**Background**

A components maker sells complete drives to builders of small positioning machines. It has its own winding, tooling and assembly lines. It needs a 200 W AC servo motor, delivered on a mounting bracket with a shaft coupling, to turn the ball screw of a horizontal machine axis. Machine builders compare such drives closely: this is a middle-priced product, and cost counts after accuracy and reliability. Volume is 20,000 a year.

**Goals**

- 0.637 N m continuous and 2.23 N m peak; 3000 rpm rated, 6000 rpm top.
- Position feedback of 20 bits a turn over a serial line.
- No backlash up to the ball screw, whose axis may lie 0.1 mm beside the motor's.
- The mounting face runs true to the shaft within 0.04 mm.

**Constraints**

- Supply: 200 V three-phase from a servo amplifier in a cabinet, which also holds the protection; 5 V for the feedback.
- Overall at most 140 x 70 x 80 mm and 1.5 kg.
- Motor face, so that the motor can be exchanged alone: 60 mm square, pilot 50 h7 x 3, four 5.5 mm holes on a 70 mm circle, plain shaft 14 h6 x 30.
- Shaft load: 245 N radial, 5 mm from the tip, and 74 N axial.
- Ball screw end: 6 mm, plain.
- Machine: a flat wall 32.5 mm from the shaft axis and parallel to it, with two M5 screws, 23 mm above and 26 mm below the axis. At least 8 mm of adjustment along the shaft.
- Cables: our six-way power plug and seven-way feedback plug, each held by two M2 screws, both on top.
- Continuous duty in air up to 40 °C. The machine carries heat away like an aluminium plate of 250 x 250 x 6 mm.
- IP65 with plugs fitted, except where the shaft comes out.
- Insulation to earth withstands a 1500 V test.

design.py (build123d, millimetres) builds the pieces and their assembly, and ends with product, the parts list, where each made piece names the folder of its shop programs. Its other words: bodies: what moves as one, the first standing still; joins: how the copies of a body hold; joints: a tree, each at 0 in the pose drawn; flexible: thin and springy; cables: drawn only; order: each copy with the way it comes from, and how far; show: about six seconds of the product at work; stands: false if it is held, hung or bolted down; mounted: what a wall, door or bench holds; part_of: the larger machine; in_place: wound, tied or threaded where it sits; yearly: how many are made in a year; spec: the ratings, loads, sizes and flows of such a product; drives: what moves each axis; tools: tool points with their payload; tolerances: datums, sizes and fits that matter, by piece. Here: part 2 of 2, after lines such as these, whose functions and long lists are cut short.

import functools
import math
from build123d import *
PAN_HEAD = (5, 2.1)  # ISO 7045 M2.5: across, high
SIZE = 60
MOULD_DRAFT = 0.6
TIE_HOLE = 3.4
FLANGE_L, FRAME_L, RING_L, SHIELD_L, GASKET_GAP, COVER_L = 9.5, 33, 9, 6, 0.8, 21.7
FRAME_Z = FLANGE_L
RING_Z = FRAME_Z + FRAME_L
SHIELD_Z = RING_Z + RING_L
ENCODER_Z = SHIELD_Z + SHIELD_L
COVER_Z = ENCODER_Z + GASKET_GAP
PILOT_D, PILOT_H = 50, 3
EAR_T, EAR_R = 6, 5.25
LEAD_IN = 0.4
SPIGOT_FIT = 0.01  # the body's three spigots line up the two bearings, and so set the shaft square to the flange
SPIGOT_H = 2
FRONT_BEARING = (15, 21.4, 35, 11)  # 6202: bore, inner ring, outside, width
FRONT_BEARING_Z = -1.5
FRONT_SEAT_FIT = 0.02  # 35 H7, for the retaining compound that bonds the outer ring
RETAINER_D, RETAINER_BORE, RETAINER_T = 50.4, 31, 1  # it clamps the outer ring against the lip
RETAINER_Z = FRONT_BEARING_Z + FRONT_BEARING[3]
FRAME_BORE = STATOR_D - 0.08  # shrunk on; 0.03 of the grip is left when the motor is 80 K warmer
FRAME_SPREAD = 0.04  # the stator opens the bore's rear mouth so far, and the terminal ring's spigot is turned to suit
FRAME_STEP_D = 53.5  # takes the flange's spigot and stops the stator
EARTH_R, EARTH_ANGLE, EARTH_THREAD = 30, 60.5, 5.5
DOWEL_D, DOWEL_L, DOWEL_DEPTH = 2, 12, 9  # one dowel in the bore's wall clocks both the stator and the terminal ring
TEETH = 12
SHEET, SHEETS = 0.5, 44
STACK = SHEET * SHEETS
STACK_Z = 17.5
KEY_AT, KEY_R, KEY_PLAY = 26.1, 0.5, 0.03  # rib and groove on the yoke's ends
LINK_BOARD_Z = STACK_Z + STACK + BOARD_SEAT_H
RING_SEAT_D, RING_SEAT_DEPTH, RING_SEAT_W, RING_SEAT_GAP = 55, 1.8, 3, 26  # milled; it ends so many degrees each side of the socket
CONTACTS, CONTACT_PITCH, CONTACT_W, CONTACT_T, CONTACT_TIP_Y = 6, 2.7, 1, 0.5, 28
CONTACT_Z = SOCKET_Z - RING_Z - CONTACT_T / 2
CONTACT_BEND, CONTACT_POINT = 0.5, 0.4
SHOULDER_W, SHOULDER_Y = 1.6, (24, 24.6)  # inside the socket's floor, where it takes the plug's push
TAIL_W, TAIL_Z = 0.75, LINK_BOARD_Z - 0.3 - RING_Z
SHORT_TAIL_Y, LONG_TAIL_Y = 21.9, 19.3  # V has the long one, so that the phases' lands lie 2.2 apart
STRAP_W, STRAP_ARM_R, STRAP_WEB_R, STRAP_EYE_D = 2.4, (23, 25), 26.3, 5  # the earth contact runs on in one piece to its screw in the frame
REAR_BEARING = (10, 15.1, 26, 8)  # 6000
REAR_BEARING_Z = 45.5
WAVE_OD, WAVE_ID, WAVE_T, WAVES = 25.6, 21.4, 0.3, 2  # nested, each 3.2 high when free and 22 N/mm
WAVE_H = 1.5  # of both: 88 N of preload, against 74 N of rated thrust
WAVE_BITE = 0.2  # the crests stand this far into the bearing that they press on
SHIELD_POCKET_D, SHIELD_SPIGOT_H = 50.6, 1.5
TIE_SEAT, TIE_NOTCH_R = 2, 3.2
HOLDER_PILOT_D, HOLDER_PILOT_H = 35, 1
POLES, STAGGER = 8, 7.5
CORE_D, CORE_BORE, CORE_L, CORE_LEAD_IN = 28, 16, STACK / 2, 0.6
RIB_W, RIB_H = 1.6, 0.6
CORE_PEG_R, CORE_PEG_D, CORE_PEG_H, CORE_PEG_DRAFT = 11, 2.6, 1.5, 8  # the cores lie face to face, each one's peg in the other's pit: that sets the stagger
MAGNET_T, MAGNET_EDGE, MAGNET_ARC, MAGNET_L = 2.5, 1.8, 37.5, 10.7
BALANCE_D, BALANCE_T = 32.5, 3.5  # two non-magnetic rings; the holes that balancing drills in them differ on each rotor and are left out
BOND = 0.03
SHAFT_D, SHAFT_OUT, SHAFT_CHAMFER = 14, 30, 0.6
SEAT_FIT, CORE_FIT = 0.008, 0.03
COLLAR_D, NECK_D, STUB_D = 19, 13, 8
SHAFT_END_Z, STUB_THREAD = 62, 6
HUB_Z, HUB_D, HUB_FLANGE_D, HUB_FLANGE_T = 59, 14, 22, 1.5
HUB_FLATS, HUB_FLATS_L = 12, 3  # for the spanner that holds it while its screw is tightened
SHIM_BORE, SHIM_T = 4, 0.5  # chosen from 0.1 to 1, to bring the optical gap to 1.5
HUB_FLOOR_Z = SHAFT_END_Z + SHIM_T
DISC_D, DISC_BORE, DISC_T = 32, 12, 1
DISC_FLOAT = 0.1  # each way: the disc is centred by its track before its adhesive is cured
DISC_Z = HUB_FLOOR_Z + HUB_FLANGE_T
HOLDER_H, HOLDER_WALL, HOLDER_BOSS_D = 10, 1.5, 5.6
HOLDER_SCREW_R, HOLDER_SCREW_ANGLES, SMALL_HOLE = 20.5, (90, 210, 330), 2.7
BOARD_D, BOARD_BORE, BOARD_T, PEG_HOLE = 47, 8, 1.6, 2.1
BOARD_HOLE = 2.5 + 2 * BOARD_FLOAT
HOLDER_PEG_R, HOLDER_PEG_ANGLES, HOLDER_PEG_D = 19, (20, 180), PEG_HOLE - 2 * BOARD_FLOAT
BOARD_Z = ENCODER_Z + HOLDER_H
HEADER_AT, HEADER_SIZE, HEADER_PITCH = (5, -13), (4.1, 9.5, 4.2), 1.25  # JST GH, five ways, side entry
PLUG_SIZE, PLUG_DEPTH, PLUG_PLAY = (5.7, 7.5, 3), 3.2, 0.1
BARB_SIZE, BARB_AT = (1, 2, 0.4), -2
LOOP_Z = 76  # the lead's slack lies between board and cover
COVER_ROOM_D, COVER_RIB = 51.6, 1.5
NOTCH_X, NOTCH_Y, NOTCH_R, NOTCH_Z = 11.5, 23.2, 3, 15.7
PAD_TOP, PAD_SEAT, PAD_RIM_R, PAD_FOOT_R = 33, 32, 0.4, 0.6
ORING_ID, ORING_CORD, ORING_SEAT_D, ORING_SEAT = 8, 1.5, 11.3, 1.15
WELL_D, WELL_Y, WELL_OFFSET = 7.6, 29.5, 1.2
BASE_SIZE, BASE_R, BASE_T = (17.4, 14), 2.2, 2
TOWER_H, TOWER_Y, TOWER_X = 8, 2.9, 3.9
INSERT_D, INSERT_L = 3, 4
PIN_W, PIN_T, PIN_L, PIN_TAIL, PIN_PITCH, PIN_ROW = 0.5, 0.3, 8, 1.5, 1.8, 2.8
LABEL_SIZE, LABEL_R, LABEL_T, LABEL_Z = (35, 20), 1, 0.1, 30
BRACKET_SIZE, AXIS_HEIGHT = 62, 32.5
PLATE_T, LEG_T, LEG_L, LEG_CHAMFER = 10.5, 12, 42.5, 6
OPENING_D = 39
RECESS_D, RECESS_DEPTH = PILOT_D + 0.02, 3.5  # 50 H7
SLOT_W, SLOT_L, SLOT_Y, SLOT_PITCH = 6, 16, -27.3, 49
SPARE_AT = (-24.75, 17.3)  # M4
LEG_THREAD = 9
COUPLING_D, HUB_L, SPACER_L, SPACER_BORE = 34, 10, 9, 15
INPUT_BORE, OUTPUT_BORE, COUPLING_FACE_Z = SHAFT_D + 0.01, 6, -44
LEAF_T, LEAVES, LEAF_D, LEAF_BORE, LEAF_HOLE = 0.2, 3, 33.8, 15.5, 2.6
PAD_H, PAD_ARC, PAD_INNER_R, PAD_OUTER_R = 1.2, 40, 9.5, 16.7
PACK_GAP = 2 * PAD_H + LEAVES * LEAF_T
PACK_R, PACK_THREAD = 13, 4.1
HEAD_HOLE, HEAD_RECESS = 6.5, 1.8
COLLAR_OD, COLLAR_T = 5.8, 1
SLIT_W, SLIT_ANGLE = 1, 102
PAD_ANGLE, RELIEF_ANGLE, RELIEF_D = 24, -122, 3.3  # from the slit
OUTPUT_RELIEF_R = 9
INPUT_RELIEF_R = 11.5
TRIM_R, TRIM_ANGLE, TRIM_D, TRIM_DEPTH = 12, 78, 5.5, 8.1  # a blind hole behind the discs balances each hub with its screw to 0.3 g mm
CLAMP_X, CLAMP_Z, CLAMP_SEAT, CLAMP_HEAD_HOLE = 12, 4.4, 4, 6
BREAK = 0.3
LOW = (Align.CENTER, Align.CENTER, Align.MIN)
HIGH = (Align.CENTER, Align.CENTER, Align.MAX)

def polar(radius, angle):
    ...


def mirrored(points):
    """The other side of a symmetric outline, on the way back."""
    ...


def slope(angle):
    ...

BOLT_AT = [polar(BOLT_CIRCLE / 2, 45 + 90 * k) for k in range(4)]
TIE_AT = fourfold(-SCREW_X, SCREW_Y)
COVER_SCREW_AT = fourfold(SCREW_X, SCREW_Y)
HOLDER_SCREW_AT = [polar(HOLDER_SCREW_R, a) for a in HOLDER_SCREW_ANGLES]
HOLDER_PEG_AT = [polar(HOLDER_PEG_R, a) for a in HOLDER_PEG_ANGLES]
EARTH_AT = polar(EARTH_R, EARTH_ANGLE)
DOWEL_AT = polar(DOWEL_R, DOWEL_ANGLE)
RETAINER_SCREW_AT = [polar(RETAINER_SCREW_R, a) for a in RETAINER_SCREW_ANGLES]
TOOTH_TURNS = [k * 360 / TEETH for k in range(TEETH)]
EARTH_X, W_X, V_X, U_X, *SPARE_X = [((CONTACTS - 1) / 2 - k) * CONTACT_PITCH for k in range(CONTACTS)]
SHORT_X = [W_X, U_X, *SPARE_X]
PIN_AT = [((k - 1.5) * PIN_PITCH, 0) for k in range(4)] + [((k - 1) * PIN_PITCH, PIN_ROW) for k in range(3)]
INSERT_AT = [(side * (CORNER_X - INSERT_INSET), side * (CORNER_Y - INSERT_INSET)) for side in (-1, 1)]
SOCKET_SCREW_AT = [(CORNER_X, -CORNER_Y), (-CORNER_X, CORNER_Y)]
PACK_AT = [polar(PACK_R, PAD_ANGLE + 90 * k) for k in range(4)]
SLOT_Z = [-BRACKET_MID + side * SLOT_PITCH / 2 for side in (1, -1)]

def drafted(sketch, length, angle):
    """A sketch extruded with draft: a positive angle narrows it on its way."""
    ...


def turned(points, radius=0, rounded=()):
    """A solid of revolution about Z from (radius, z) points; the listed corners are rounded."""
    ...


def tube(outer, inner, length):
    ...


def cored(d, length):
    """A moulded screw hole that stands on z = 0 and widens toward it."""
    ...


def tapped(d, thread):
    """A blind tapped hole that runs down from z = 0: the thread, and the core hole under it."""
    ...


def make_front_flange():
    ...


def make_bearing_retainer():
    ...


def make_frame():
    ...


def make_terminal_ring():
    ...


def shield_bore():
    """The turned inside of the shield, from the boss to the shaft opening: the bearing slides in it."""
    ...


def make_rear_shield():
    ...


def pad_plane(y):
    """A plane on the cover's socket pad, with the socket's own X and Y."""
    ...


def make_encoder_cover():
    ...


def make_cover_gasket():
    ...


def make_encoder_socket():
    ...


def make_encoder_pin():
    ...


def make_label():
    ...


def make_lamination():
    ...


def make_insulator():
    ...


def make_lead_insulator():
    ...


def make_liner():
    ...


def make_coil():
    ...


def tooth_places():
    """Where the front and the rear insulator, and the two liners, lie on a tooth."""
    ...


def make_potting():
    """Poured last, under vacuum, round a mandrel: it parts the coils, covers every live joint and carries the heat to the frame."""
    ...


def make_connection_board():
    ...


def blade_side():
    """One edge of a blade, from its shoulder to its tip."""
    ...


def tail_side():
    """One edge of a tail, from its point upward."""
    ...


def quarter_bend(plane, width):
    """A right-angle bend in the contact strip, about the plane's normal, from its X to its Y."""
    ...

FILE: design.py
def board_contact(tail_y):
    root = tail_y + CONTACT_T / 2 + CONTACT_BEND
    side = [(TAIL_W / 2, root), (TAIL_W / 2, SHOULDER_Y[0]), *blade_side()]
    with BuildPart() as contact:
        with BuildSketch(Plane.XY.offset(CONTACT_Z)):
            Polygon(*side, *mirrored(side), align=None)
        extrude(amount=CONTACT_T)
        add(quarter_bend(Plane((0, root, CONTACT_Z - CONTACT_BEND), x_dir=(0, 0, 1), z_dir=(1, 0, 0)), TAIL_W))
        with BuildSketch(Plane.XZ.offset(-tail_y)):
            Polygon(*tail_side(), *mirrored(tail_side()), align=None)
        extrude(amount=CONTACT_T / 2, both=True)
    return contact.part


@functools.cache
def make_power_contact():
    return board_contact(SHORT_TAIL_Y)


@functools.cache
def make_long_contact():
    return board_contact(LONG_TAIL_Y)


def earth_arm():
    """The earth contact's blade and arm, from one edge of its first bend round to the other; X points at the earth screw."""
    (inner, outer), half, root = STRAP_ARM_R, STRAP_W / 2, STRAP_WEB_R - CONTACT_BEND
    cos, sin = polar(1, EARTH_ANGLE)
    near, far = EARTH_X + CONTACT_W / 2, EARTH_X - CONTACT_W / 2
    blade = [(near, (outer - near * cos) / sin), *[(EARTH_X + x, y) for x, y in blade_side()[-2:] + mirrored(blade_side())], (far, SHOULDER_Y[0]), (far, (inner - far * cos) / sin)]
    return [(root, half), (outer, half), *[(x * cos + y * sin, y * cos - x * sin) for x, y in blade], (inner, -half), (root, -half)]


def earth_eye(start):
    """The earth contact's foot, from the end of its second bend at X = start."""
    reach = EARTH_R - STRAP_WEB_R - CONTACT_T - CONTACT_BEND
    with BuildSketch() as eye:
        with Locations((start + reach, 0)):
            Rectangle(reach, STRAP_W, align=(Align.MAX, Align.CENTER))
            Circle(STRAP_EYE_D / 2)
            Circle(SMALL_HOLE / 2, mode=Mode.SUBTRACT)
    return eye.sketch


@functools.cache
def make_earth_contact():
    upper, lower = (STRAP_WEB_R - CONTACT_BEND, 0, CONTACT_Z - CONTACT_BEND), (STRAP_WEB_R + CONTACT_T + CONTACT_BEND, 0, CONTACT_T + CONTACT_BEND)
    with BuildPart() as contact:
        with BuildSketch(Plane.XY.offset(CONTACT_Z)):
            Polygon(*earth_arm(), align=None)
        extrude(amount=CONTACT_T)
        add(quarter_bend(Plane(upper, x_dir=(1, 0, 0), z_dir=(0, -1, 0)), STRAP_W))
        with Locations((STRAP_WEB_R, 0, lower[2])):
            Box(CONTACT_T, STRAP_W, upper[2] - lower[2], align=(Align.MIN, Align.CENTER, Align.MIN))
        add(quarter_bend(Plane(lower, x_dir=(-1, 0, 0), z_dir=(0, -1, 0)), STRAP_W))
        extrude(earth_eye(lower[0]), CONTACT_T)
    return contact.part


def ring_contacts():
    return [Rot(0, 0, EARTH_ANGLE) * make_earth_contact(), Pos(V_X, 0) * make_long_contact(), *[Pos(x, 0) * make_power_contact() for x in SHORT_X]]


# ---- Rotor

def shaft_steps():
    """Diameter, start and end of each step of the shaft, from the drive end."""
    ends = [-SHAFT_OUT, FRONT_BEARING_Z - 1, FRONT_BEARING_Z + FRONT_BEARING[3], STACK_Z - BALANCE_T, STACK_Z + STACK + BALANCE_T + 0.5, REAR_BEARING_Z, REAR_BEARING_Z + REAR_BEARING[3] + 0.5, SHAFT_END_Z]
    diameters = [SHAFT_D, FRONT_BEARING[0] + SEAT_FIT, COLLAR_D, CORE_BORE + CORE_FIT, NECK_D, REAR_BEARING[0] + SEAT_FIT, STUB_D - 0.02]
    return list(zip(diameters, ends, ends[1:]))


def shaft_profile():
    """The shaft's outline with a lead-in on every step."""
    steps, points = shaft_steps(), []
    for k, (d, start, end) in enumerate(steps):
        r, rise = d / 2, (d - steps[k - 1][0]) / 2 if k else SHAFT_CHAMFER
        if rise < 0:
            points += [(r, start)]
        elif k and rise < SHAFT_CHAMFER:
            points += [(r, start + rise)]
        else:
            lead = LEAD_IN if k else SHAFT_CHAMFER
            points += [(r - lead, start), (r, start + lead)]
        points += [(r, end - LEAD_IN), (r - LEAD_IN, end)] if k == len(steps) - 1 or steps[k + 1][0] < d else [(r, end)]
    return points


def make_shaft():
    hole = tapped(3, STUB_THREAD)
    with BuildPart() as shaft:
        add(turned([(0, -SHAFT_OUT), *shaft_profile(), (0, SHAFT_END_Z)]))
        with Locations((0, 0, SHAFT_END_Z)):
            add(hole, mode=Mode.SUBTRACT)
    return shaft.part


def core_outline():
    with BuildSketch() as outline:
        Circle(CORE_D / 2)
        with PolarLocations(CORE_D / 2 - RIB_H, POLES, start_angle=180 / POLES):  # ribs that place the magnets
            RectangleRounded(4 * RIB_H, RIB_W, BREAK)
    return outline.sketch


def press_bore(length):
    bore = CORE_BORE / 2
    return turned([(0, 0), (bore + CORE_LEAD_IN, 0), (bore, CORE_LEAD_IN), (bore, length), (0, length)])


def core_peg_and_pit():
    """Opposite each other, half the stagger off a pole."""
    root, lean, pit = CORE_PEG_D / 2, CORE_PEG_H * slope(CORE_PEG_DRAFT), CORE_PEG_D / 2 + KEY_PLAY
    with BuildPart() as peg:
        with Locations((*polar(CORE_PEG_R, STAGGER / 2), CORE_L)):
            Cone(root, root - lean, CORE_PEG_H, align=LOW)
    with BuildPart() as hollow:
        with Locations((*polar(CORE_PEG_R, 180 + STAGGER / 2), CORE_L)):
            Cone(pit - lean, pit, CORE_PEG_H + 0.1, align=HIGH)
    return peg.part, hollow.part


def make_rotor_core():
    peg, pit = core_peg_and_pit()
    with BuildPart() as core:
        extrude(core_outline(), CORE_L)
        add(peg)
        add(pit, mode=Mode.SUBTRACT)
        add(press_bore(CORE_L), mode=Mode.SUBTRACT)
    return core.part


def make_balance_ring():
    with BuildPart() as ring:
        Cylinder(BALANCE_D / 2, BALANCE_T, align=LOW)
        add(press_bore(BALANCE_T), mode=Mode.SUBTRACT)
    return ring.part


def make_magnet():
    seat, half = CORE_D / 2 + BOND, MAGNET_ARC / 2
    with BuildPart() as magnet:
        with BuildSketch():
            with BuildLine():
                under = ThreePointArc(polar(seat, -half), (seat, 0), polar(seat, half))
                crown = ThreePointArc(polar(seat + MAGNET_EDGE, -half), (CORE_D / 2 + MAGNET_T, 0), polar(seat + MAGNET_EDGE, half))
                Line(under @ 0, crown @ 0)
                Line(under @ 1, crown @ 1)
            make_face()
        extrude(amount=MAGNET_L)
    return magnet.part


# ---- Encoder

def encoder_hub_profile():
    """The hub's outside, from the shaft's side to the screw's seat."""
    neck, flange, pilot = HUB_D / 2, HUB_FLANGE_D / 2, DISC_BORE / 2 - DISC_FLOAT
    under, seat = HUB_FLOOR_Z - HUB_Z, DISC_Z - HUB_Z
    return [(neck - BREAK, 0), (neck, BREAK), (neck, under), (flange, under), (flange, seat), (pilot, seat), (pilot, seat + DISC_T - BREAK), (pilot - BREAK, seat + DISC_T)]


def make_encoder_hub():
    bore, depth, top = STUB_D / 2, HUB_FLOOR_Z - HUB_Z, DISC_Z + DISC_T - HUB_Z
    with BuildPart() as hub:
        add(turned([*encoder_hub_profile(), (TIE_HOLE / 2, top), (TIE_HOLE / 2, depth), (bore, depth), (bore, BREAK), (bore + BREAK, 0)]))
        with GridLocations(1, HUB_FLATS + HUB_D, 1, 2):
            Box(HUB_D, HUB_D, HUB_FLATS_L, align=LOW, mode=Mode.SUBTRACT)
    return hub.part


def make_encoder_holder():
    bore, screw_hole = HOLDER_PILOT_D / 2, cored(SMALL_HOLE, HOLDER_H)
    with BuildPart() as holder:
        with BuildSketch() as outline:
            Circle(bore + HOLDER_WALL + 0.2)
            for angle in HOLDER_SCREW_ANGLES:
                with Locations(Location(polar(HOLDER_SCREW_R - 2, angle), angle)):
                    SlotCenterToCenter(4, HOLDER_BOSS_D)
            with Locations(*HOLDER_PEG_AT):
                Circle(HOLDER_PEG_D / 2 + 0.7)
            fillet([v for v in outline.vertices() if abs(math.hypot(v.X, v.Y) - bore - HOLDER_WALL - 0.2) < 0.01 and abs(v.Y) > 0.01], 0.5)
        add(drafted(outline.sketch, HOLDER_H, MOULD_DRAFT))
        add(turned([(0, 0), (bore + BREAK, 0), (bore, BREAK), (bore - HOLDER_H * slope(MOULD_DRAFT), HOLDER_H), (0, HOLDER_H)]), mode=Mode.SUBTRACT)
        with Locations(*HOLDER_SCREW_AT):
            add(screw_hole, mode=Mode.SUBTRACT)
        for x, y in HOLDER_PEG_AT:  # pegs that clock the board and leave it its float
            with Locations((x, y, HOLDER_H)):
                Cone(HOLDER_PEG_D / 2, HOLDER_PEG_D / 2 - 0.15, BOARD_T, align=LOW)
    return holder.part


def make_encoder_board():
    with BuildPart() as board:
        with BuildSketch():
            Circle(BOARD_D / 2)
            Circle(BOARD_BORE / 2, mode=Mode.SUBTRACT)
            with Locations(*HOLDER_SCREW_AT):
                Circle(BOARD_HOLE / 2, mode=Mode.SUBTRACT)
            with Locations(*HOLDER_PEG_AT):
                Circle(PEG_HOLE / 2, mode=Mode.SUBTRACT)
        extrude(amount=BOARD_T)
    return board.part


# ---- Bracket and coupling

def make_bracket():
    face = Plane.XZ  # the motor's face; its normal points toward the coupling
    blind = tapped(5, LEG_THREAD)
    with BuildPart() as bracket:
        with BuildSketch(Plane.XY.offset(-AXIS_HEIGHT)):
            with Locations((AXIS_HEIGHT, 0)):
                Rectangle(BRACKET_SIZE, PLATE_T, align=Align.MAX)
                Rectangle(LEG_T, LEG_L, align=Align.MAX)
        extrude(amount=BRACKET_SIZE)
        chamfer(bracket.edges().filter_by(Axis.X).group_by(Axis.Y)[0], LEG_CHAMFER)
        with BuildSketch(Plane.YZ.offset(AXIS_HEIGHT)):
            with Locations(*[(SLOT_Y, z) for z in SLOT_Z]):
                SlotOverall(SLOT_L, SLOT_W)
        extrude(amount=-LEG_T, mode=Mode.SUBTRACT)
        seat = RECESS_D / 2
        bore = turned([(0, 0), (seat + LEAD_IN, 0), (seat, LEAD_IN), (seat, RECESS_DEPTH), (OPENING_D / 2, RECESS_DEPTH), (OPENING_D / 2, PLATE_T), (0, PLATE_T)])
        with Locations(face.location):
            add(bore, mode=Mode.SUBTRACT)
            with Locations(*[at for at in BOLT_AT if at[0] < 0]):
                Cylinder(5 / 2, PLATE_T, align=LOW, mode=Mode.SUBTRACT)  # M5
            with Locations(*[Location((x, z, 0), (180, 0, 0)) for x, z in BOLT_AT if x > 0]):
                add(blind, mode=Mode.SUBTRACT)
            with Locations(SPARE_AT):
                Cylinder(4 / 2, PLATE_T, align=LOW, mode=Mode.SUBTRACT)  # M4
    return bracket.part


def pad_outline(angle):
    """Two raised pads, opposite each other, that a disc pack is screwed to."""
    with BuildSketch() as pads:
        for middle in (angle, angle + 180):
            Polygon((0, 0), polar(COUPLING_D, middle - PAD_ARC / 2), polar(COUPLING_D, middle + PAD_ARC / 2), align=None)
        Circle(PAD_OUTER_R, mode=Mode.INTERSECT)
        Circle(PAD_INNER_R, mode=Mode.SUBTRACT)
    return pads.sketch


def clamp_hub(bore, relief_r):
    """A slit clamp hub: the slit runs along +X, the outer face lies on z = 0."""
    rim, hole, blind = COUPLING_D / 2, bore / 2, tapped(2.5, PACK_THREAD)
    across = Plane((CLAMP_X, 0, CLAMP_Z), z_dir=(0, -1, 0))
    with BuildPart() as hub:
        add(turned([(hole + BREAK, 0), (rim - BREAK, 0), (rim, BREAK), (rim, HUB_L - BREAK), (rim - BREAK, HUB_L), (hole + BREAK, HUB_L), (hole, HUB_L - BREAK), (hole, BREAK)]))
        extrude(Plane.XY.offset(HUB_L) * pad_outline(PAD_ANGLE), PAD_H)
        with Locations(*[(x, y, HUB_L + PAD_H) for x, y in PACK_AT[::2]]):
            add(blind, mode=Mode.SUBTRACT)
        with Locations(*PACK_AT[1::2]):
            Cylinder(HEAD_HOLE / 2, HUB_L, align=LOW, mode=Mode.SUBTRACT)
        with Locations(polar(relief_r, RELIEF_ANGLE)):
            Cylinder(RELIEF_D / 2, HUB_L, align=LOW, mode=Mode.SUBTRACT)
        with Locations((*polar(TRIM_R, TRIM_ANGLE), HUB_L)):
            Cylinder(TRIM_D / 2, TRIM_DEPTH, align=HIGH, mode=Mode.SUBTRACT)
        with BuildSketch():
            for start, angle in ((0, 0), (relief_r, RELIEF_ANGLE)):
                with Locations(Location(polar(start, angle), angle)):
                    Rectangle(rim + 1, SLIT_W, align=(Align.MIN, Align.CENTER))
        extrude(amount=HUB_L, mode=Mode.SUBTRACT)
        with Locations(across.location):
            Cylinder(3 / 2, rim, align=HIGH, mode=Mode.SUBTRACT)  # M3
            Cylinder(TIE_HOLE / 2, CLAMP_SEAT, align=LOW, mode=Mode.SUBTRACT)
            with Locations((0, 0, CLAMP_SEAT)):
                Cylinder(CLAMP_HEAD_HOLE / 2, rim, align=LOW, mode=Mode.SUBTRACT)
    return hub.part


def make_output_hub():
    return clamp_hub(OUTPUT_BORE, OUTPUT_RELIEF_R)


def make_input_hub():
    return clamp_hub(INPUT_BORE, INPUT_RELIEF_R)


def make_spacer():
    rim, hole = COUPLING_D / 2, SPACER_BORE / 2
    with BuildPart() as spacer:
        add(turned([(hole, 0), (rim - BREAK, 0), (rim, BREAK), (rim, SPACER_L - BREAK), (rim - BREAK, SPACER_L), (hole, SPACER_L)]))
        extrude(pad_outline(PAD_ANGLE + 90), -PAD_H)
        extrude(Plane.XY.offset(SPACER_L) * pad_outline(PAD_ANGLE), PAD_H)
        with Locations(*[(x, y, SPACER_L / 2) for x, y in PACK_AT]):
            Cylinder(2.5 / 2, SPACER_L + 2 * PAD_H, mode=Mode.SUBTRACT)  # M2.5
        with Locations(*PACK_AT[::2], *[(x, y, SPACER_L - HEAD_RECESS) for x, y in PACK_AT[1::2]]):  # room for the hubs' screw heads
            Cylinder(HEAD_HOLE / 2, HEAD_RECESS, align=LOW, mode=Mode.SUBTRACT)
    return spacer.part


def make_coupling_disc():
    with BuildPart() as disc:
        with BuildSketch():
            Circle(LEAF_D / 2)
            Circle(LEAF_BORE / 2, mode=Mode.SUBTRACT)
            with PolarLocations(PACK_R, 4):
                Circle(LEAF_HOLE / 2, mode=Mode.SUBTRACT)
        extrude(amount=LEAF_T)
    return disc.part


def make_disc_collar():
    with BuildPart() as collar:
        add(tube(COLLAR_OD, LEAF_HOLE, COLLAR_T))
    return collar.part


# ---- Bought parts

def shank(d, length):
    return [(0, -length), (d * 0.38, -length), (d / 2, d * 0.12 - length), (d / 2, 0)]


def cap_screw(d, length, head_d, key, knurl=0):
    """ISO 4762."""
    with BuildPart() as screw:
        add(turned([*shank(d, length), (head_d / 2, 0), (head_d / 2, d * 0.9), (head_d / 2 - d * 0.08, d), (0, d)]))
        with BuildSketch(Plane.XY.offset(d)):
            RegularPolygon(key / 2, 6, major_radius=False)
        extrude(amount=-d * 0.55, mode=Mode.SUBTRACT)
        if knurl:
            with BuildSketch(Plane.XY.offset(d)):
                with PolarLocations(head_d / 2 + 0.75, knurl):
                    Circle(0.8)
            extrude(amount=-d * 0.85, mode=Mode.SUBTRACT)
    return screw.part


def round_head_screw(d, length, head_d, head_h, key=0):
    """ISO 7045 with a cross recess, or ISO 7380 with a key."""
    with BuildPart() as screw:
        add(turned([*shank(d, length), (head_d / 2, 0), (head_d / 2, head_h), (0, head_h)], head_h * (0.85 if key else 0.6), (5,)))
        with BuildSketch(Plane.XY.offset(head_h)):
            if key:
                RegularPolygon(key / 2, 6, major_radius=False)
            else:
                Rectangle(head_d * 0.5, head_d * 0.12)
                Rectangle(head_d * 0.12, head_d * 0.5)
        extrude(amount=-head_h * 0.6, mode=Mode.SUBTRACT)
    return screw.part


def inner_ring(bore, ring, outside, width):
    hole, land, middle = bore / 2, ring / 2, width / 2
    raceway = [(land, middle - 2), (land - 1, middle - 1), (land - 1, middle + 1), (land, middle + 2)]
    return turned([(hole + BREAK, 0), (land, 0), *raceway, (land, width), (hole + BREAK, width), (hole, width - BREAK), (hole, BREAK)])


def outer_ring(bore, ring, outside, width):
    # Its shields and its balls are one band that runs in the inner ring's raceway
    inside, land, rim, middle = ring / 2 + 0.03, outside * 0.42, outside / 2, width / 2
    balls = [(inside, middle + 2), (inside - 1, middle + 1), (inside - 1, middle - 1), (inside, middle - 2)]
    return turned([(inside, BREAK), (land, BREAK), (land, 0), (rim - BREAK, 0), (rim, BREAK), (rim, width - BREAK), (rim - BREAK, width),
                   (land, width), (land, width - BREAK), (inside, width - BREAK), *balls])


def make_dowel():
    """ISO 2338."""
    r, end = DOWEL_D / 2, DOWEL_D / 10
    return turned([(0, 0), (r - end, 0), (r, end), (r, DOWEL_L - end), (r - end, DOWEL_L), (0, DOWEL_L)])


def make_wave_washer():
    wave = (WAVE_H + WAVE_BITE - WAVES * WAVE_T) / 2
    rims = [Edge.make_spline([(*polar(d / 2, a), wave + wave * math.cos(math.radians(3 * a))) for a in range(0, 360, 10)], periodic=True) for d in (WAVE_ID, WAVE_OD)]
    with BuildPart() as washer:
        extrude(Face.make_surface_from_curves(*rims), amount=WAVE_T, dir=(0, 0, 1))
    return washer.part


LARGE_WASHER, WASHER, SMALL_WASHER = (9.2, 5.1, 1.2), (6.2, 3.1, 0.8), (5.1, 2.6, 0.6)  # DIN 127 B, pressed flat: M5, M3, M2.5


def lock_washer(outer, inner, thick):
    with BuildPart() as washer:
        add(tube(outer, inner, thick))
        with Locations(Location((outer / 2, 0, thick / 2), (30, 0, 0))):
            Box(outer * 0.7, 0.3, 5, mode=Mode.SUBTRACT)
    return washer.part


def make_header():
    with BuildPart() as header:
        Box(*HEADER_SIZE, align=LOW)
        with Locations((PLUG_DEPTH - HEADER_SIZE[0] / 2, 0, HEADER_SIZE[2] / 2)):
            Box(*[size + PLUG_PLAY for size in PLUG_SIZE], align=(Align.MAX, Align.CENTER, Align.CENTER), mode=Mode.SUBTRACT)
            with Locations((BARB_AT + BARB_SIZE[0] / 2, 0, 0)):
                Box(BARB_SIZE[0] + PLUG_PLAY, BARB_SIZE[1] + PLUG_PLAY, HEADER_SIZE[2], align=LOW, mode=Mode.SUBTRACT)
    return header.part


def make_plug():
    with BuildPart() as plug:
        Box(*PLUG_SIZE, align=(Align.MAX, Align.CENTER, Align.CENTER))
        with BuildSketch(Plane.XZ):
            with Locations((BARB_AT, PLUG_SIZE[2] / 2)):
                Polygon((0, 0), (BARB_SIZE[0], 0), (0, BARB_SIZE[2]), align=None)
        extrude(amount=BARB_SIZE[1] / 2, both=True)
    return plug.part


def make_o_ring():
    with BuildPart() as ring:
        Torus((ORING_ID + ORING_CORD) / 2, ORING_CORD / 2)
    return ring.part


# ---- Places

MOTOR = Plane((0, 0, AXIS_HEIGHT), x_dir=(-1, 0, 0), z_dir=(0, 1, 0)).location
SOCKET = MOTOR * Pos(0, 0, COVER_Z) * pad_plane(PAD_SEAT).location
COUPLING = MOTOR * Pos(0, 0, COUPLING_FACE_Z) * Rot(0, 0, SLIT_ANGLE)
COUPLING_L = 2 * HUB_L + 2 * PACK_GAP + SPACER_L
INPUT_HUB = COUPLING * Pos(0, 0, COUPLING_L) * Rot(0, 0, 2 * PAD_ANGLE + 90) * Rot(180, 0, 0)
CLAMP_SCREW = Plane((CLAMP_X, -CLAMP_SEAT, CLAMP_Z), z_dir=(0, -1, 0)).location
PACK_Z = [HUB_L + PAD_H, HUB_L + PACK_GAP + SPACER_L + PAD_H]
PACK_SCREWS = [COUPLING * Pos(x, y, z + LEAVES * LEAF_T * (k % 2 == 0)) * Rot(180 * (k % 2), 0, 0) for z in PACK_Z for k, (x, y) in enumerate(PACK_AT)]
HEADER = MOTOR * Pos(*HEADER_AT, BOARD_Z + BOARD_T)

MAGNETS = [MOTOR * Pos(0, 0, STACK_Z + row * CORE_L + (CORE_L - MAGNET_L) / 2) * Rot(0, 0, row * STAGGER + k * 360 / POLES) for row in range(2) for k in range(POLES)]
PLUG = HEADER * Pos(PLUG_DEPTH - HEADER_SIZE[0] / 2, 0, HEADER_SIZE[2] / 2)


def at(z, xy=(0, 0), turn=0):
    return MOTOR * Pos(*xy, z) * Rot(0, 0, turn)


if __name__ == "__main__":
    teeth = [at(STACK_Z, turn=turn) for turn in TOOTH_TURNS]
    (front, rear), sides = tooth_places()
    lamination, insulator, lead_insulator, liner, coil = make_lamination(), make_insulator(), make_lead_insulator(), make_liner(), make_coil()
    contact, pin, core, magnet = make_power_contact(), make_encoder_pin(), make_rotor_core(), make_magnet()
    disc, collar, balance_ring, wave_washer = make_coupling_disc(), make_disc_collar(), make_balance_ring(), make_wave_washer()
    large_washer, washer, small_washer = lock_washer(*LARGE_WASHER), lock_washer(*WASHER), lock_washer(*SMALL_WASHER)
    motor_screw, tie_screw, clamp_screw = cap_screw(5, 14, 8.5, 4, knurl=36), cap_screw(3, 50, 5.5, 2.5), cap_screw(3, 12, 5.5, 2.5)
    cover_screw, board_screw = round_head_screw(2.5, 20, *PAN_HEAD), round_head_screw(2.5, 16, *PAN_HEAD)
    button_screw, socket_screw = round_head_screw(2.5, 5, 4.7, 1.4, key=1.5), round_head_screw(1.7, 6, 3.2, 1.4)
    insert = turned([(1, -INSERT_L), (INSERT_D / 2, -INSERT_L), (INSERT_D / 2, 0), (1, 0)])
    ties, boards = [at(SHIELD_Z + TIE_SEAT, xy) for xy in TIE_AT], [at(BOARD_Z + BOARD_T, xy) for xy in HOLDER_SCREW_AT]
    covers, earth = [at(COVER_Z + NOTCH_Z, xy) for xy in COVER_SCREW_AT], at(RING_Z + CONTACT_T, EARTH_AT)
    assembly = Compound(children=[
        at(0) * make_front_flange(),  # Front flange-1
        at(FRAME_Z) * make_frame(),  # Frame-1
        at(RING_Z) * make_terminal_ring(),  # Terminal ring-1
        at(SHIELD_Z) * make_rear_shield(),  # Rear shield-1
        *[place * washer for place in (*ties, at(DISC_Z + DISC_T))],  # Lock washer
        *[place * small_washer for place in (*boards, earth, *covers)],  # Small lock washer
        *[place * Pos(0, 0, WASHER[2]) * tie_screw for place in ties],  # Tie screw
        *[tooth * Pos(0, 0, k * SHEET) * lamination for tooth in teeth for k in range(SHEETS)],  # Stator lamination
        *[tooth * front * insulator for tooth in teeth],  # Tooth insulator
        *[tooth * rear * lead_insulator for tooth in teeth],  # Lead insulator
        *[tooth * side * liner for tooth in teeth for side in sides],  # Slot liner
        *[tooth * coil for tooth in teeth],  # Coil
        at(RING_Z - DOWEL_DEPTH, DOWEL_AT) * make_dowel(),  # Stator dowel-1
        at(STACK_Z) * make_potting(),  # Potting-1
        at(LINK_BOARD_Z) * make_connection_board(),  # Connection board-1
        *[at(RING_Z, (x, 0)) * contact for x in SHORT_X],  # Power contact
        at(RING_Z, (V_X, 0)) * make_long_contact(),  # Long power contact-1
        at(RING_Z, turn=EARTH_ANGLE) * make_earth_contact(),  # Earth contact-1
        earth * Pos(0, 0, SMALL_WASHER[2]) * round_head_screw(2.5, 5, *PAN_HEAD),  # Earth screw-1
        at(FRONT_BEARING_Z) * outer_ring(*FRONT_BEARING),  # Front bearing outer ring-1
        at(FRONT_BEARING_Z) * inner_ring(*FRONT_BEARING),  # Front bearing inner ring-1
        at(RETAINER_Z) * make_bearing_retainer(),  # Bearing retainer-1
        *[at(RETAINER_Z + RETAINER_T, xy) * button_screw for xy in RETAINER_SCREW_AT],  # Retainer screw
        at(REAR_BEARING_Z) * outer_ring(*REAR_BEARING),  # Rear bearing outer ring-1
        at(REAR_BEARING_Z) * inner_ring(*REAR_BEARING),  # Rear bearing inner ring-1
        *[at(REAR_BEARING_Z + REAR_BEARING[3] - WAVE_BITE + k * WAVE_T) * wave_washer for k in range(WAVES)],  # Wave washer
        at(0) * make_shaft(),  # Shaft-1
        *[place * core for place in (at(STACK_Z), at(STACK_Z + STACK, turn=STAGGER) * Rot(0, 180, 0))],  # Rotor core
        *[place * magnet for place in MAGNETS],  # Magnet
        *[at(z) * balance_ring for z in (STACK_Z - BALANCE_T, STACK_Z + STACK)],  # Balance ring
        at(SHAFT_END_Z) * tube(STUB_D, SHIM_BORE, SHIM_T),  # Hub shim-1
        at(HUB_Z) * make_encoder_hub(),  # Encoder hub-1
        at(DISC_Z) * tube(DISC_D, DISC_BORE, DISC_T),  # Code disc-1
        at(DISC_Z + DISC_T + WASHER[2]) * cap_screw(3, 8, 5.5, 2.5),  # Hub screw-1
        at(ENCODER_Z) * make_encoder_holder(),  # Encoder holder-1
        at(BOARD_Z) * make_encoder_board(),  # Encoder board-1
        *[place * Pos(0, 0, SMALL_WASHER[2]) * board_screw for place in boards],  # Board screw
        HEADER * make_header(),  # Board header-1
        PLUG * make_plug(),  # Lead plug-1
        at(ENCODER_Z) * make_cover_gasket(),  # Cover gasket-1
        at(COVER_Z) * make_encoder_cover(),  # Encoder cover-1
        *[place * Pos(0, 0, SMALL_WASHER[2]) * cover_screw for place in covers],  # Cover screw
        SOCKET * Pos(0, WELL_OFFSET, -ORING_SEAT / 2) * make_o_ring(),  # Socket O-ring-1
        SOCKET * make_encoder_socket(),  # Encoder socket-1
        *[SOCKET * Pos(x, y, -PIN_TAIL) * pin for x, y in PIN_AT],  # Encoder pin
        *[SOCKET * Pos(x, y, TOWER_H) * insert for x, y in INSERT_AT],  # Socket insert
        *[SOCKET * Pos(x, y, BASE_T) * socket_screw for x, y in SOCKET_SCREW_AT],  # Socket screw
        Plane((SIZE / 2, LABEL_Z, AXIS_HEIGHT), x_dir=(0, 1, 0), z_dir=(1, 0, 0)).location * make_label(),  # Rating label-1
        Pos(0, 0, AXIS_HEIGHT) * make_bracket(),  # Bracket-1
        *[at(EAR_T, xy, 180) * large_washer for xy in BOLT_AT],  # Large lock washer
        *[at(EAR_T + LARGE_WASHER[2], xy) * motor_screw for xy in BOLT_AT],  # Motor screw
        COUPLING * make_output_hub(),  # Output hub-1
        COUPLING * Pos(0, 0, HUB_L + PACK_GAP) * make_spacer(),  # Coupling spacer-1
        INPUT_HUB * make_input_hub(),  # Input hub-1
        *[COUPLING * Pos(0, 0, z + k * LEAF_T) * Rot(0, 0, PAD_ANGLE) * disc for z in PACK_Z for k in range(LEAVES)],  # Coupling disc
        *[place * collar for place in PACK_SCREWS],  # Disc collar
        *[place * Pos(0, 0, COLLAR_T) * button_screw for place in PACK_SCREWS],  # Disc screw
        *[hub * CLAMP_SCREW * clamp_screw for hub in (COUPLING, INPUT_HUB)],  # Clamp screw
    ])


# ---- The product

def names(piece, *numbers):
    """Copies of a piece: the first n, or those from one number to another."""
    first, last = numbers if len(numbers) == 2 else (1, numbers[0])
    return [f"{piece}-{k}" for k in range(first, last + 1)]


def point(place, *xyz):
    return [round(v, 3) for v in (place * Pos(*xyz)).position]


def way(place, *xyz):
    return [round(v, 4) for v in (place * Pos(*xyz)).position - place.position]


def put(copies, direction=None, travel=0):
    step = {"put": [copies] if isinstance(copies, str) else copies}
    return {**step, "from": direction, "travel": travel} if direction else step


def made(folder, material, finish, **more):
    return {"folder": folder, "material": material, "finish": finish, **more}


def fit(d, z, size):
    """A round face about the motor's axis that is held to a band of its own."""
    return {"at": [round(d / 2, 3), 0, z], "size": size}


REAR, FRONT, UP, DOWN = [0, 1, 0], [0, -1, 0], [0, 0, 1], [0, 0, -1]
STACKS = [names("Stator lamination", k * SHEETS + 1, (k + 1) * SHEETS) for k in range(TEETH)]
BLACK_PAINT, BLACK_RESIN, SILVER = "#15181b paint", "#121416 plastic", "aluminium"
SOCKET_CONTACTS = ["Earth contact-1", "Long power contact-1", *names("Power contact", len(SHORT_X))]


def stack_steps(k):
    """No sheet is handled by itself: each step is a stroke of the die, which locks the sheet to its stack."""
    return {"group": f"stack {k + 1}", "steps": [put(STACKS[k][0]), *[put(sheet, REAR, 2) for sheet in STACKS[k][1:]]]}


def tooth_steps(k):
    tooth = at(STACK_Z, turn=TOOTH_TURNS[k])
    return {"group": f"tooth {k + 1}", "steps": [
        put(f"@stack {k + 1}"), put(f"Tooth insulator-{k + 1}", FRONT, 8), put(f"Lead insulator-{k + 1}", REAR, 8),
        put(f"Slot liner-{2 * k + 1}", way(tooth, 1, 0, 0), 8), put(f"Slot liner-{2 * k + 2}", way(tooth, -1, 0, 0), 8),
        {"put": [f"Coil-{k + 1}"], "in_place": "wound"}]}


def tooth_joins(k):
    coil = f"Coil-{k + 1}"
    return [*[[a, b, "press"] for a, b in zip(STACKS[k], STACKS[k][1:])],  # the dimples
            [STACKS[k][SHEETS // 2], "Frame-1", "glue"],  # the frame is shrunk over the closed ring of teeth, on a film of retaining compound
            *[[coil, copy, "tie"] for copy in (f"Tooth insulator-{k + 1}", f"Lead insulator-{k + 1}", *names("Slot liner", 2 * k + 1, 2 * k + 2))],
            [coil, "Connection board-1", "solder"], [coil, "Potting-1", "glue"]]


def encoder_wire(pin, contact, colour):
    """From a pin's tail through the cover's window to the plug, with one spare turn so that the cover lifts off far enough to unplug it."""
    start, across = point(SOCKET, *PIN_AT[pin], -PIN_TAIL), (3 - contact) * HEADER_PITCH
    radius = -HEADER_AT[1] - across
    loop = [["housing", point(MOTOR, *polar(radius, 180 + 90 * k), LOOP_Z - sunk), way(MOTOR, *polar(1, 270 + 90 * k), 0)] for k, sunk in enumerate((0, 0, 0, 3, 4))]
    return {"d": 0.7, "finish": f"{colour} plastic", "through": [
        ["housing", start, DOWN], ["housing", [start[0], start[1], AXIS_HEIGHT + COVER_ROOM_D / 2 - 2], DOWN], *loop,
        ["housing", point(PLUG, -PLUG_SIZE[0], across, 0), way(PLUG, 1, 0, 0)]]}


product = {
    "name": "AC servo motor, 200 W, with bracket and disc coupling",
    "yearly": 20000,
    "part_of": "ball screw axis of a machine",
    "stands": False,
    "mounted": ["Bracket-1"],
    "pieces": {
        "Front flange": made("front_flange", "aluminium A380", BLACK_PAINT),
        "Bearing retainer": made("bearing_retainer", "spring steel", "blackened spring steel"),
        "Frame": made("frame", "aluminium 6063-T6", BLACK_PAINT),
        "Terminal ring": made("terminal_ring", "PPS-GF40", BLACK_RESIN),
        "Rear shield": made("rear_shield", "aluminium A380", BLACK_PAINT),
        "Stator lamination": made("stator_lamination", "electrical steel M400-50A", "steel"),
        "Tooth insulator": made("tooth_insulator", "PPS-GF40", "#d9cfb4 plastic"),
        "Lead insulator": made("lead_insulator", "PPS-GF40", "#d9cfb4 plastic"),
        "Slot liner": made("slot_liner", "PET", "white plastic"),
        "Connection board": made("connection_board", "FR4", "green plastic"),
        "Power contact": made("power_contact", "brass C260", "tin"),
        "Long power contact": made("long_contact", "brass C260", "tin"),
        "Earth contact": made("earth_contact", "brass C260", "tin"),
        "Shaft": made("shaft", "steel C45", "bright steel"),
        "Rotor core": made("rotor_core", "sintered steel", "steel"),
        "Balance ring": made("balance_ring", "sintered stainless steel", "stainless steel"),
        "Encoder hub": made("encoder_hub", "aluminium 6061-T6", SILVER),
        "Encoder holder": made("encoder_holder", "PPS-GF40", BLACK_RESIN),
        "Encoder board": made("encoder_board", "FR4", "green plastic"),
        "Cover gasket": made("cover_gasket", "rubber NBR", "black rubber"),
        "Encoder cover": made("encoder_cover", "PBT-GF30 V0", BLACK_RESIN),
        "Encoder socket": made("encoder_socket", "PBT-GF30 V0", BLACK_RESIN),
        "Encoder pin": made("encoder_pin", "phosphor bronze", "gold"),
        "Rating label": made("rating_label", "PET", "#c9cbc6 plastic"),
        "Bracket": made("bracket", "mild steel S235", "blackened steel"),
        "Output hub": made("output_hub", "aluminium 7075-T6", SILVER),
        "Input hub": made("input_hub", "aluminium 7075-T6", SILVER),
        "Coupling spacer": made("coupling_spacer", "aluminium 7075-T6", SILVER),
        "Coupling disc": made("coupling_disc", "stainless spring steel 301", "stainless steel"),
        "Disc collar": made("disc_collar", "stainless steel 304", "stainless steel"),
        "Coil": {"bought": "enamelled copper wire 0.37, class F, 88 turns, 200 V 1.6 A", "material": "copper", "finish": "copper", "grams": 6.1},
        "Potting": {"bought": "two-part epoxy potting resin, mineral filled", "material": "epoxy resin", "finish": "clear", "grams": 18},
        "Magnet": {"bought": "NdFeB N42SH arc magnet 10.2 x 2.5 x 10.7, edges 1.8, nickel plated", "material": "NdFeB", "finish": "nickel", "grams": 1.8},
        "Code disc": {"bought": "chrome-on-glass encoder code disc 32 x 12 x 1", "material": "glass", "finish": "chrome", "grams": 1.7},
        "Front bearing outer ring": {"bought": "BEARING 6202"},
        "Front bearing inner ring": {"bought": "BEARING 6202"},
        "Rear bearing outer ring": {"bought": "BEARING 6000"},
        "Rear bearing inner ring": {"bought": "BEARING 6000"},
        "Wave washer": {"bought": "wave spring washer for bearing 6000, 25.6 x 21.4 x 0.3, 40 N", "material": "spring steel", "finish": "bright steel", "grams": 0.37, "flexible": True},
        "Stator dowel": {"bought": "ISO2338 2x12"},
        "Hub shim": {"bought": "shim ring 4 x 8 x 0.5, steel, DIN 988", "material": "steel strip, cold rolled", "finish": "steel", "grams": 0.15},
        "Board header": {"bought": "JST GH header SM05B-GHS-TB, 5 ways, 50 V 1 A", "material": "PA6", "finish": "#e8e2cf plastic", "grams": 0.2},
        "Lead plug": {"bought": "JST GH keyed plug GHR-05V-S, 5 ways, 50 V 1 A", "material": "PBT", "finish": "white plastic", "grams": 0.1},
        "Socket O-ring": {"bought": "ORING 8x1.5"},
        "Socket insert": {"bought": "INSERT M2x4"},
        "Socket screw": {"bought": "TAPPING 1.7x6", "finish": "blackened steel"},
        "Lock washer": {"bought": "spring lock washer M3, DIN 127 B, 3.1 x 6.2 x 0.8", "material": "stainless steel 304", "finish": "stainless steel", "grams": 0.11},
        "Small lock washer": {"bought": "spring lock washer M2.5, DIN 127 B, 2.6 x 5.1 x 0.6", "material": "stainless steel 304", "finish": "stainless steel", "grams": 0.05},
        "Tie screw": {"bought": "ISO4762 M3x50", "finish": "blackened steel"},
        "Retainer screw": {"bought": "ISO7380 M2.5x5"},
        "Earth screw": {"bought": "ISO7045 M2.5x5"},
        "Hub screw": {"bought": "ISO4762 M3x8"},
        "Board screw": {"bought": "ISO7045 M2.5x16"},
        "Cover screw": {"bought": "ISO7045 M2.5x20", "finish": "blackened steel"},
        "Large lock washer": {"bought": "spring lock washer M5, DIN 127 B, 5.1 x 9.2 x 1.2", "material": "stainless steel 304", "finish": "stainless steel", "grams": 0.36},
        "Motor screw": {"bought": "ISO4762 M5x14", "finish": "stainless steel"},
        "Disc screw": {"bought": "ISO7380 M2.5x5", "finish": "stainless steel"},
        "Clamp screw": {"bought": "ISO4762 M3x12", "finish": "blackened steel"},
    },
    "bodies": {
        "housing": ["Front flange-1"],
        "rotor": ["Shaft-1", *names("Rotor core", 2), *names("Balance ring", 2), *names("Magnet", 2 * POLES), "Front bearing inner ring-1", "Rear bearing inner ring-1",
                  "Hub shim-1", "Encoder hub-1", "Code disc-1", "Lock washer-5", "Hub screw-1", "Output hub-1", "Coupling spacer-1", "Input hub-1",
                  *names("Coupling disc", 2 * LEAVES), *names("Disc collar", 8), *names("Disc screw", 8), *names("Clamp screw", 2)],
    },
    "joins": [
        *[join for k in range(TEETH) for join in tooth_joins(k)],
        ["Potting-1", "Frame-1", "glue"],
        ["Stator dowel-1", "Frame-1", "press"],
        *[[contact, "Terminal ring-1", "overmould"] for contact in SOCKET_CONTACTS],
        *[[contact, "Connection board-1", "solder"] for contact in ("Power contact-1", "Long power contact-1", "Power contact-2")],
        ["Front bearing outer ring-1", "Front flange-1", "glue"],
        *[[copy, "Shaft-1", "press"] for copy in ("Front bearing inner ring-1", "Rear bearing inner ring-1", *names("Rotor core", 2), *names("Balance ring", 2))],
        *[[magnet, f"Rotor core-{k // POLES + 1}", "glue"] for k, magnet in enumerate(names("Magnet", 2 * POLES))],
        ["Code disc-1", "Encoder hub-1", "glue"],
        ["Board header-1", "Encoder board-1", "solder"],
        ["Lead plug-1", "Board header-1", "snap"],
        *[[pin, "Encoder socket-1", "overmould"] for pin in names("Encoder pin", len(PIN_AT))],
        *[[insert, "Encoder socket-1", "press"] for insert in names("Socket insert", 2)],  # knurled, and set in hot
        ["Rating label-1", "Frame-1", "glue"], ["Rating label-1", "Terminal ring-1", "glue"],
        ["Input hub-1", "Shaft-1", "clamp"],
    ],
    "joints": [{"name": "shaft", "type": "hinge", "on": "housing", "moves": "rotor", "at": [0, 0, AXIS_HEIGHT], "axis": REAR}],
    # 0.43 N m/A when warm: 1.6 A give 0.637 N m and 5.8 A give 2.23 N m, after losses; 6000 rpm at most; direct drive
    "drives": [{"joint": "shaft", "by": ["Coil-1", "Magnet-1"], "rated": 0.637, "peak": 2.23, "speed": 36000, "brake": False}],
    "tools": [{"on": "Shaft-1", "at": [0, 5 - SHAFT_OUT, AXIS_HEIGHT], "payload_kg": 25}],
    # Electrics. The servo amplifier stands in a cabinet: it holds the fuses, the stop circuit, the dynamic brake and the overload trip.
    #   Motor rail: 200 V three-phase from the amplifier, 1.6 A rated, 5.8 A peak. Power socket contacts U, V, W (7 A each) -> connection board
    #     -> four coils in series a phase -> star point. Two contacts are spare: this model has no brake.
    #   Earth: one strap, 0.5 mm2 at its blade and 1 mm2 or more behind it, from the power socket to a screw of its own on a bare face of the frame.
    #   Encoder rail: 5 V, 0.1 A from the amplifier. Encoder socket pins -> five-wire lead (5 V, 0 V, RS-485 pair, shield) -> plug -> encoder board,
    #     which makes 3.3 V for its optical chip, processor, memory and line driver; a TVS array at its header clamps the pair.
    #     Two pins are spare: an incremental encoder has no battery.
    "cables": [
        encoder_wire(0, 1, "red"), encoder_wire(4, 2, "black"), encoder_wire(1, 3, "blue"), encoder_wire(5, 4, "white"), encoder_wire(2, 5, "green"),
    ],
    "order": [
        *[stack_steps(k) for k in range(TEETH)],
        *[tooth_steps(k) for k in range(TEETH)],
        {"group": "terminals", "steps": [put(SOCKET_CONTACTS), put("Terminal ring-1", UP, 10)]},
        {"group": "frame", "steps": [put("Frame-1"), put("Stator dowel-1", REAR, 12)]},
        # The board and the contacts are soldered, and the plug's two threads are stopped with pins, before the resin is poured
        {"group": "stator", "steps": [
            put("@tooth 1"), *[put(f"@tooth {k + 1}", REAR, 38) for k in range(1, TEETH)],
            put("@frame", FRONT, 38), put("Connection board-1", REAR, 5), put("@terminals", REAR, 15),
            put("Small lock washer-4", REAR, 10), put("Earth screw-1", REAR, 15), {"put": ["Potting-1"], "in_place": "poured"}]},
        {"group": "cores", "steps": [put("Rotor core-1"), put("Rotor core-2", REAR, 4)]},
        {"group": "rotor", "steps": [
            put("Shaft-1"), put("Balance ring-1", REAR, 52), put("@cores", REAR, 50), *[put(f"Magnet-{k + 1}", way(place, 1, 0, 0), 4) for k, place in enumerate(MAGNETS)],
            put("Balance ring-2", REAR, 28), put(["Rear bearing inner ring-1", "Rear bearing outer ring-1"], REAR, 20)]},
        {"group": "code wheel", "steps": [put("Encoder hub-1"), put("Code disc-1", REAR, 5), put("Hub shim-1", FRONT, 6)]},
        {"group": "electronics", "steps": [put("Encoder board-1"), put("Board header-1", REAR, 5)]},
        {"group": "socket", "steps": [put(names("Encoder pin", len(PIN_AT))), put("Encoder socket-1", UP, 10), put(names("Socket insert", 2), UP, 6)]},
        {"group": "cover", "steps": [put("Encoder cover-1"), put("Socket O-ring-1", UP, 5), put("@socket", UP, 6), put(names("Socket screw", 2), UP, 15)]},
        {"group": "output half", "steps": [
            put("Output hub-1"), put("Clamp screw-1", way(COUPLING, 0, -1, 0), 28), *[put(disc, REAR, 3) for disc in names("Coupling disc", LEAVES)],
            put(["Disc collar-1", "Disc collar-3"], REAR, 3), put(["Disc screw-1", "Disc screw-3"], REAR, 8)]},
        {"group": "input half", "steps": [
            put("Input hub-1"), put("Clamp screw-2", way(INPUT_HUB, 0, -1, 0), 28), *[put(disc, FRONT, 3) for disc in names("Coupling disc", LEAVES + 1, 2 * LEAVES)[::-1]],
            put(["Disc collar-6", "Disc collar-8"], FRONT, 3), put(["Disc screw-6", "Disc screw-8"], FRONT, 8)]},
        # Both hubs and the spacer sit on one stepped mandrel while the disc screws are tightened: that centres them
        {"group": "coupling", "steps": [
            put("Coupling spacer-1"), put("@output half", FRONT, 8), put(["Disc collar-2", "Disc collar-4"], FRONT, 14), put(["Disc screw-2", "Disc screw-4"], FRONT, 18),
            put("@input half", REAR, 8), put(["Disc collar-5", "Disc collar-7"], REAR, 14), put(["Disc screw-5", "Disc screw-7"], REAR, 18)]},
        put("Front flange-1"),
        put(["Front bearing outer ring-1", "Front bearing inner ring-1"], REAR, 18), put("Bearing retainer-1", REAR, 6), put(names("Retainer screw", 4), REAR, 10),
        put("@rotor", REAR, 48), put("@stator", REAR, 58),
        *[put(washer, REAR, 12) for washer in names("Wave washer", WAVES)], put("Rear shield-1", REAR, 20), put(names("Lock washer", 4), REAR, 8), put(names("Tie screw", 4), REAR, 58),
        put("@code wheel", REAR, 6), put("Lock washer-5", REAR, 3), put("Hub screw-1", REAR, 12),
        put("Encoder holder-1", REAR, 14), put("@electronics", REAR, 5), put(names("Small lock washer", 3), REAR, 3), put(names("Board screw", 3), REAR, 20),
        # With the board set and tight, current in the winding holds the rotor at a pole; that angle and the disc's run-out go into the board's memory
        put("Cover gasket-1", REAR, 20), put("Lead plug-1", [1, 0, 0], 6),  # the plug already hangs on the cover's lead
        put("@cover", REAR, 22), put(names("Small lock washer", 5, 8), REAR, 10), put(names("Cover screw", 4), REAR, 30),
        put("Rating label-1", [1, 0, 0], 5),
        put("Bracket-1", FRONT, 35), put(names("Large lock washer", 4), REAR, 78), put(names("Motor screw", 4), REAR, 90),
        put("@coupling", FRONT, 40),
    ],
    # The seats and spigots that line up the two bearings, the servo face's pilot, and the bore that takes the ball screw's end
    "tolerances": {
        "Front flange": {"features": [fit(FRAME_STEP_D - SPIGOT_FIT, FLANGE_L + SPIGOT_H / 2, "js6"), fit(FRONT_BEARING[2] + FRONT_SEAT_FIT, FLANGE_L / 2, [-0.02, 0.005]),
                                      fit(PILOT_D, -PILOT_H / 2, [-0.025, 0])]},  # 50 h7
        "Frame": {"features": [fit(FRAME_STEP_D, SPIGOT_H / 2, "H6"), fit(FRAME_BORE, FRAME_L - SPIGOT_H / 2, "H6")]},
        "Terminal ring": {"features": [fit(FRAME_BORE + FRAME_SPREAD - SPIGOT_FIT, -SPIGOT_H / 2, "js6"), fit(RING_SEAT_D, RING_L - RING_SEAT_DEPTH / 2, "H6")]},
        "Rear shield": {"features": [fit(RING_SEAT_D - SPIGOT_FIT, -SHIELD_SPIGOT_H / 2, "js6"), fit(2 * shield_bore()[1][0], 0, [-0.013, 0.002])]},
        "Output hub": {"features": [{"at": [0, 0, HUB_L / 2], "d": OUTPUT_BORE, "size": "H7"}]},
    },
    "show": [{"move": {"shaft": 180}, "seconds": 1.2}, {"move": {"shaft": 900}, "seconds": 2.6, "steady": True}, {"move": {"shaft": 0}, "seconds": 2.2}],
    "spec": {
        "grams": 1340,  # the motor's 900, and an estimate for bracket, coupling and screws
        "size": [BRACKET_SIZE, COVER_Z + COVER_L - COUPLING_FACE_Z, AXIS_HEIGHT + PAD_SEAT + TOWER_H],
        "volts": 200, "watts": 200,
        "ip": 65,  # with both plugs fitted, and except at the shaft
        "mates": [["Front flange-1", "PCD 70"]],
        "loads": [{"on": "Shaft-1", "newtons": 245, "way": DOWN, "at": [0, 5 - SHAFT_OUT, AXIS_HEIGHT]}, {"on": "Shaft-1", "newtons": 74, "way": REAR, "at": [0, -SHAFT_OUT, AXIS_HEIGHT]},
                  {"joint": "shaft", "newton_metres": 2.23}],
    },
}
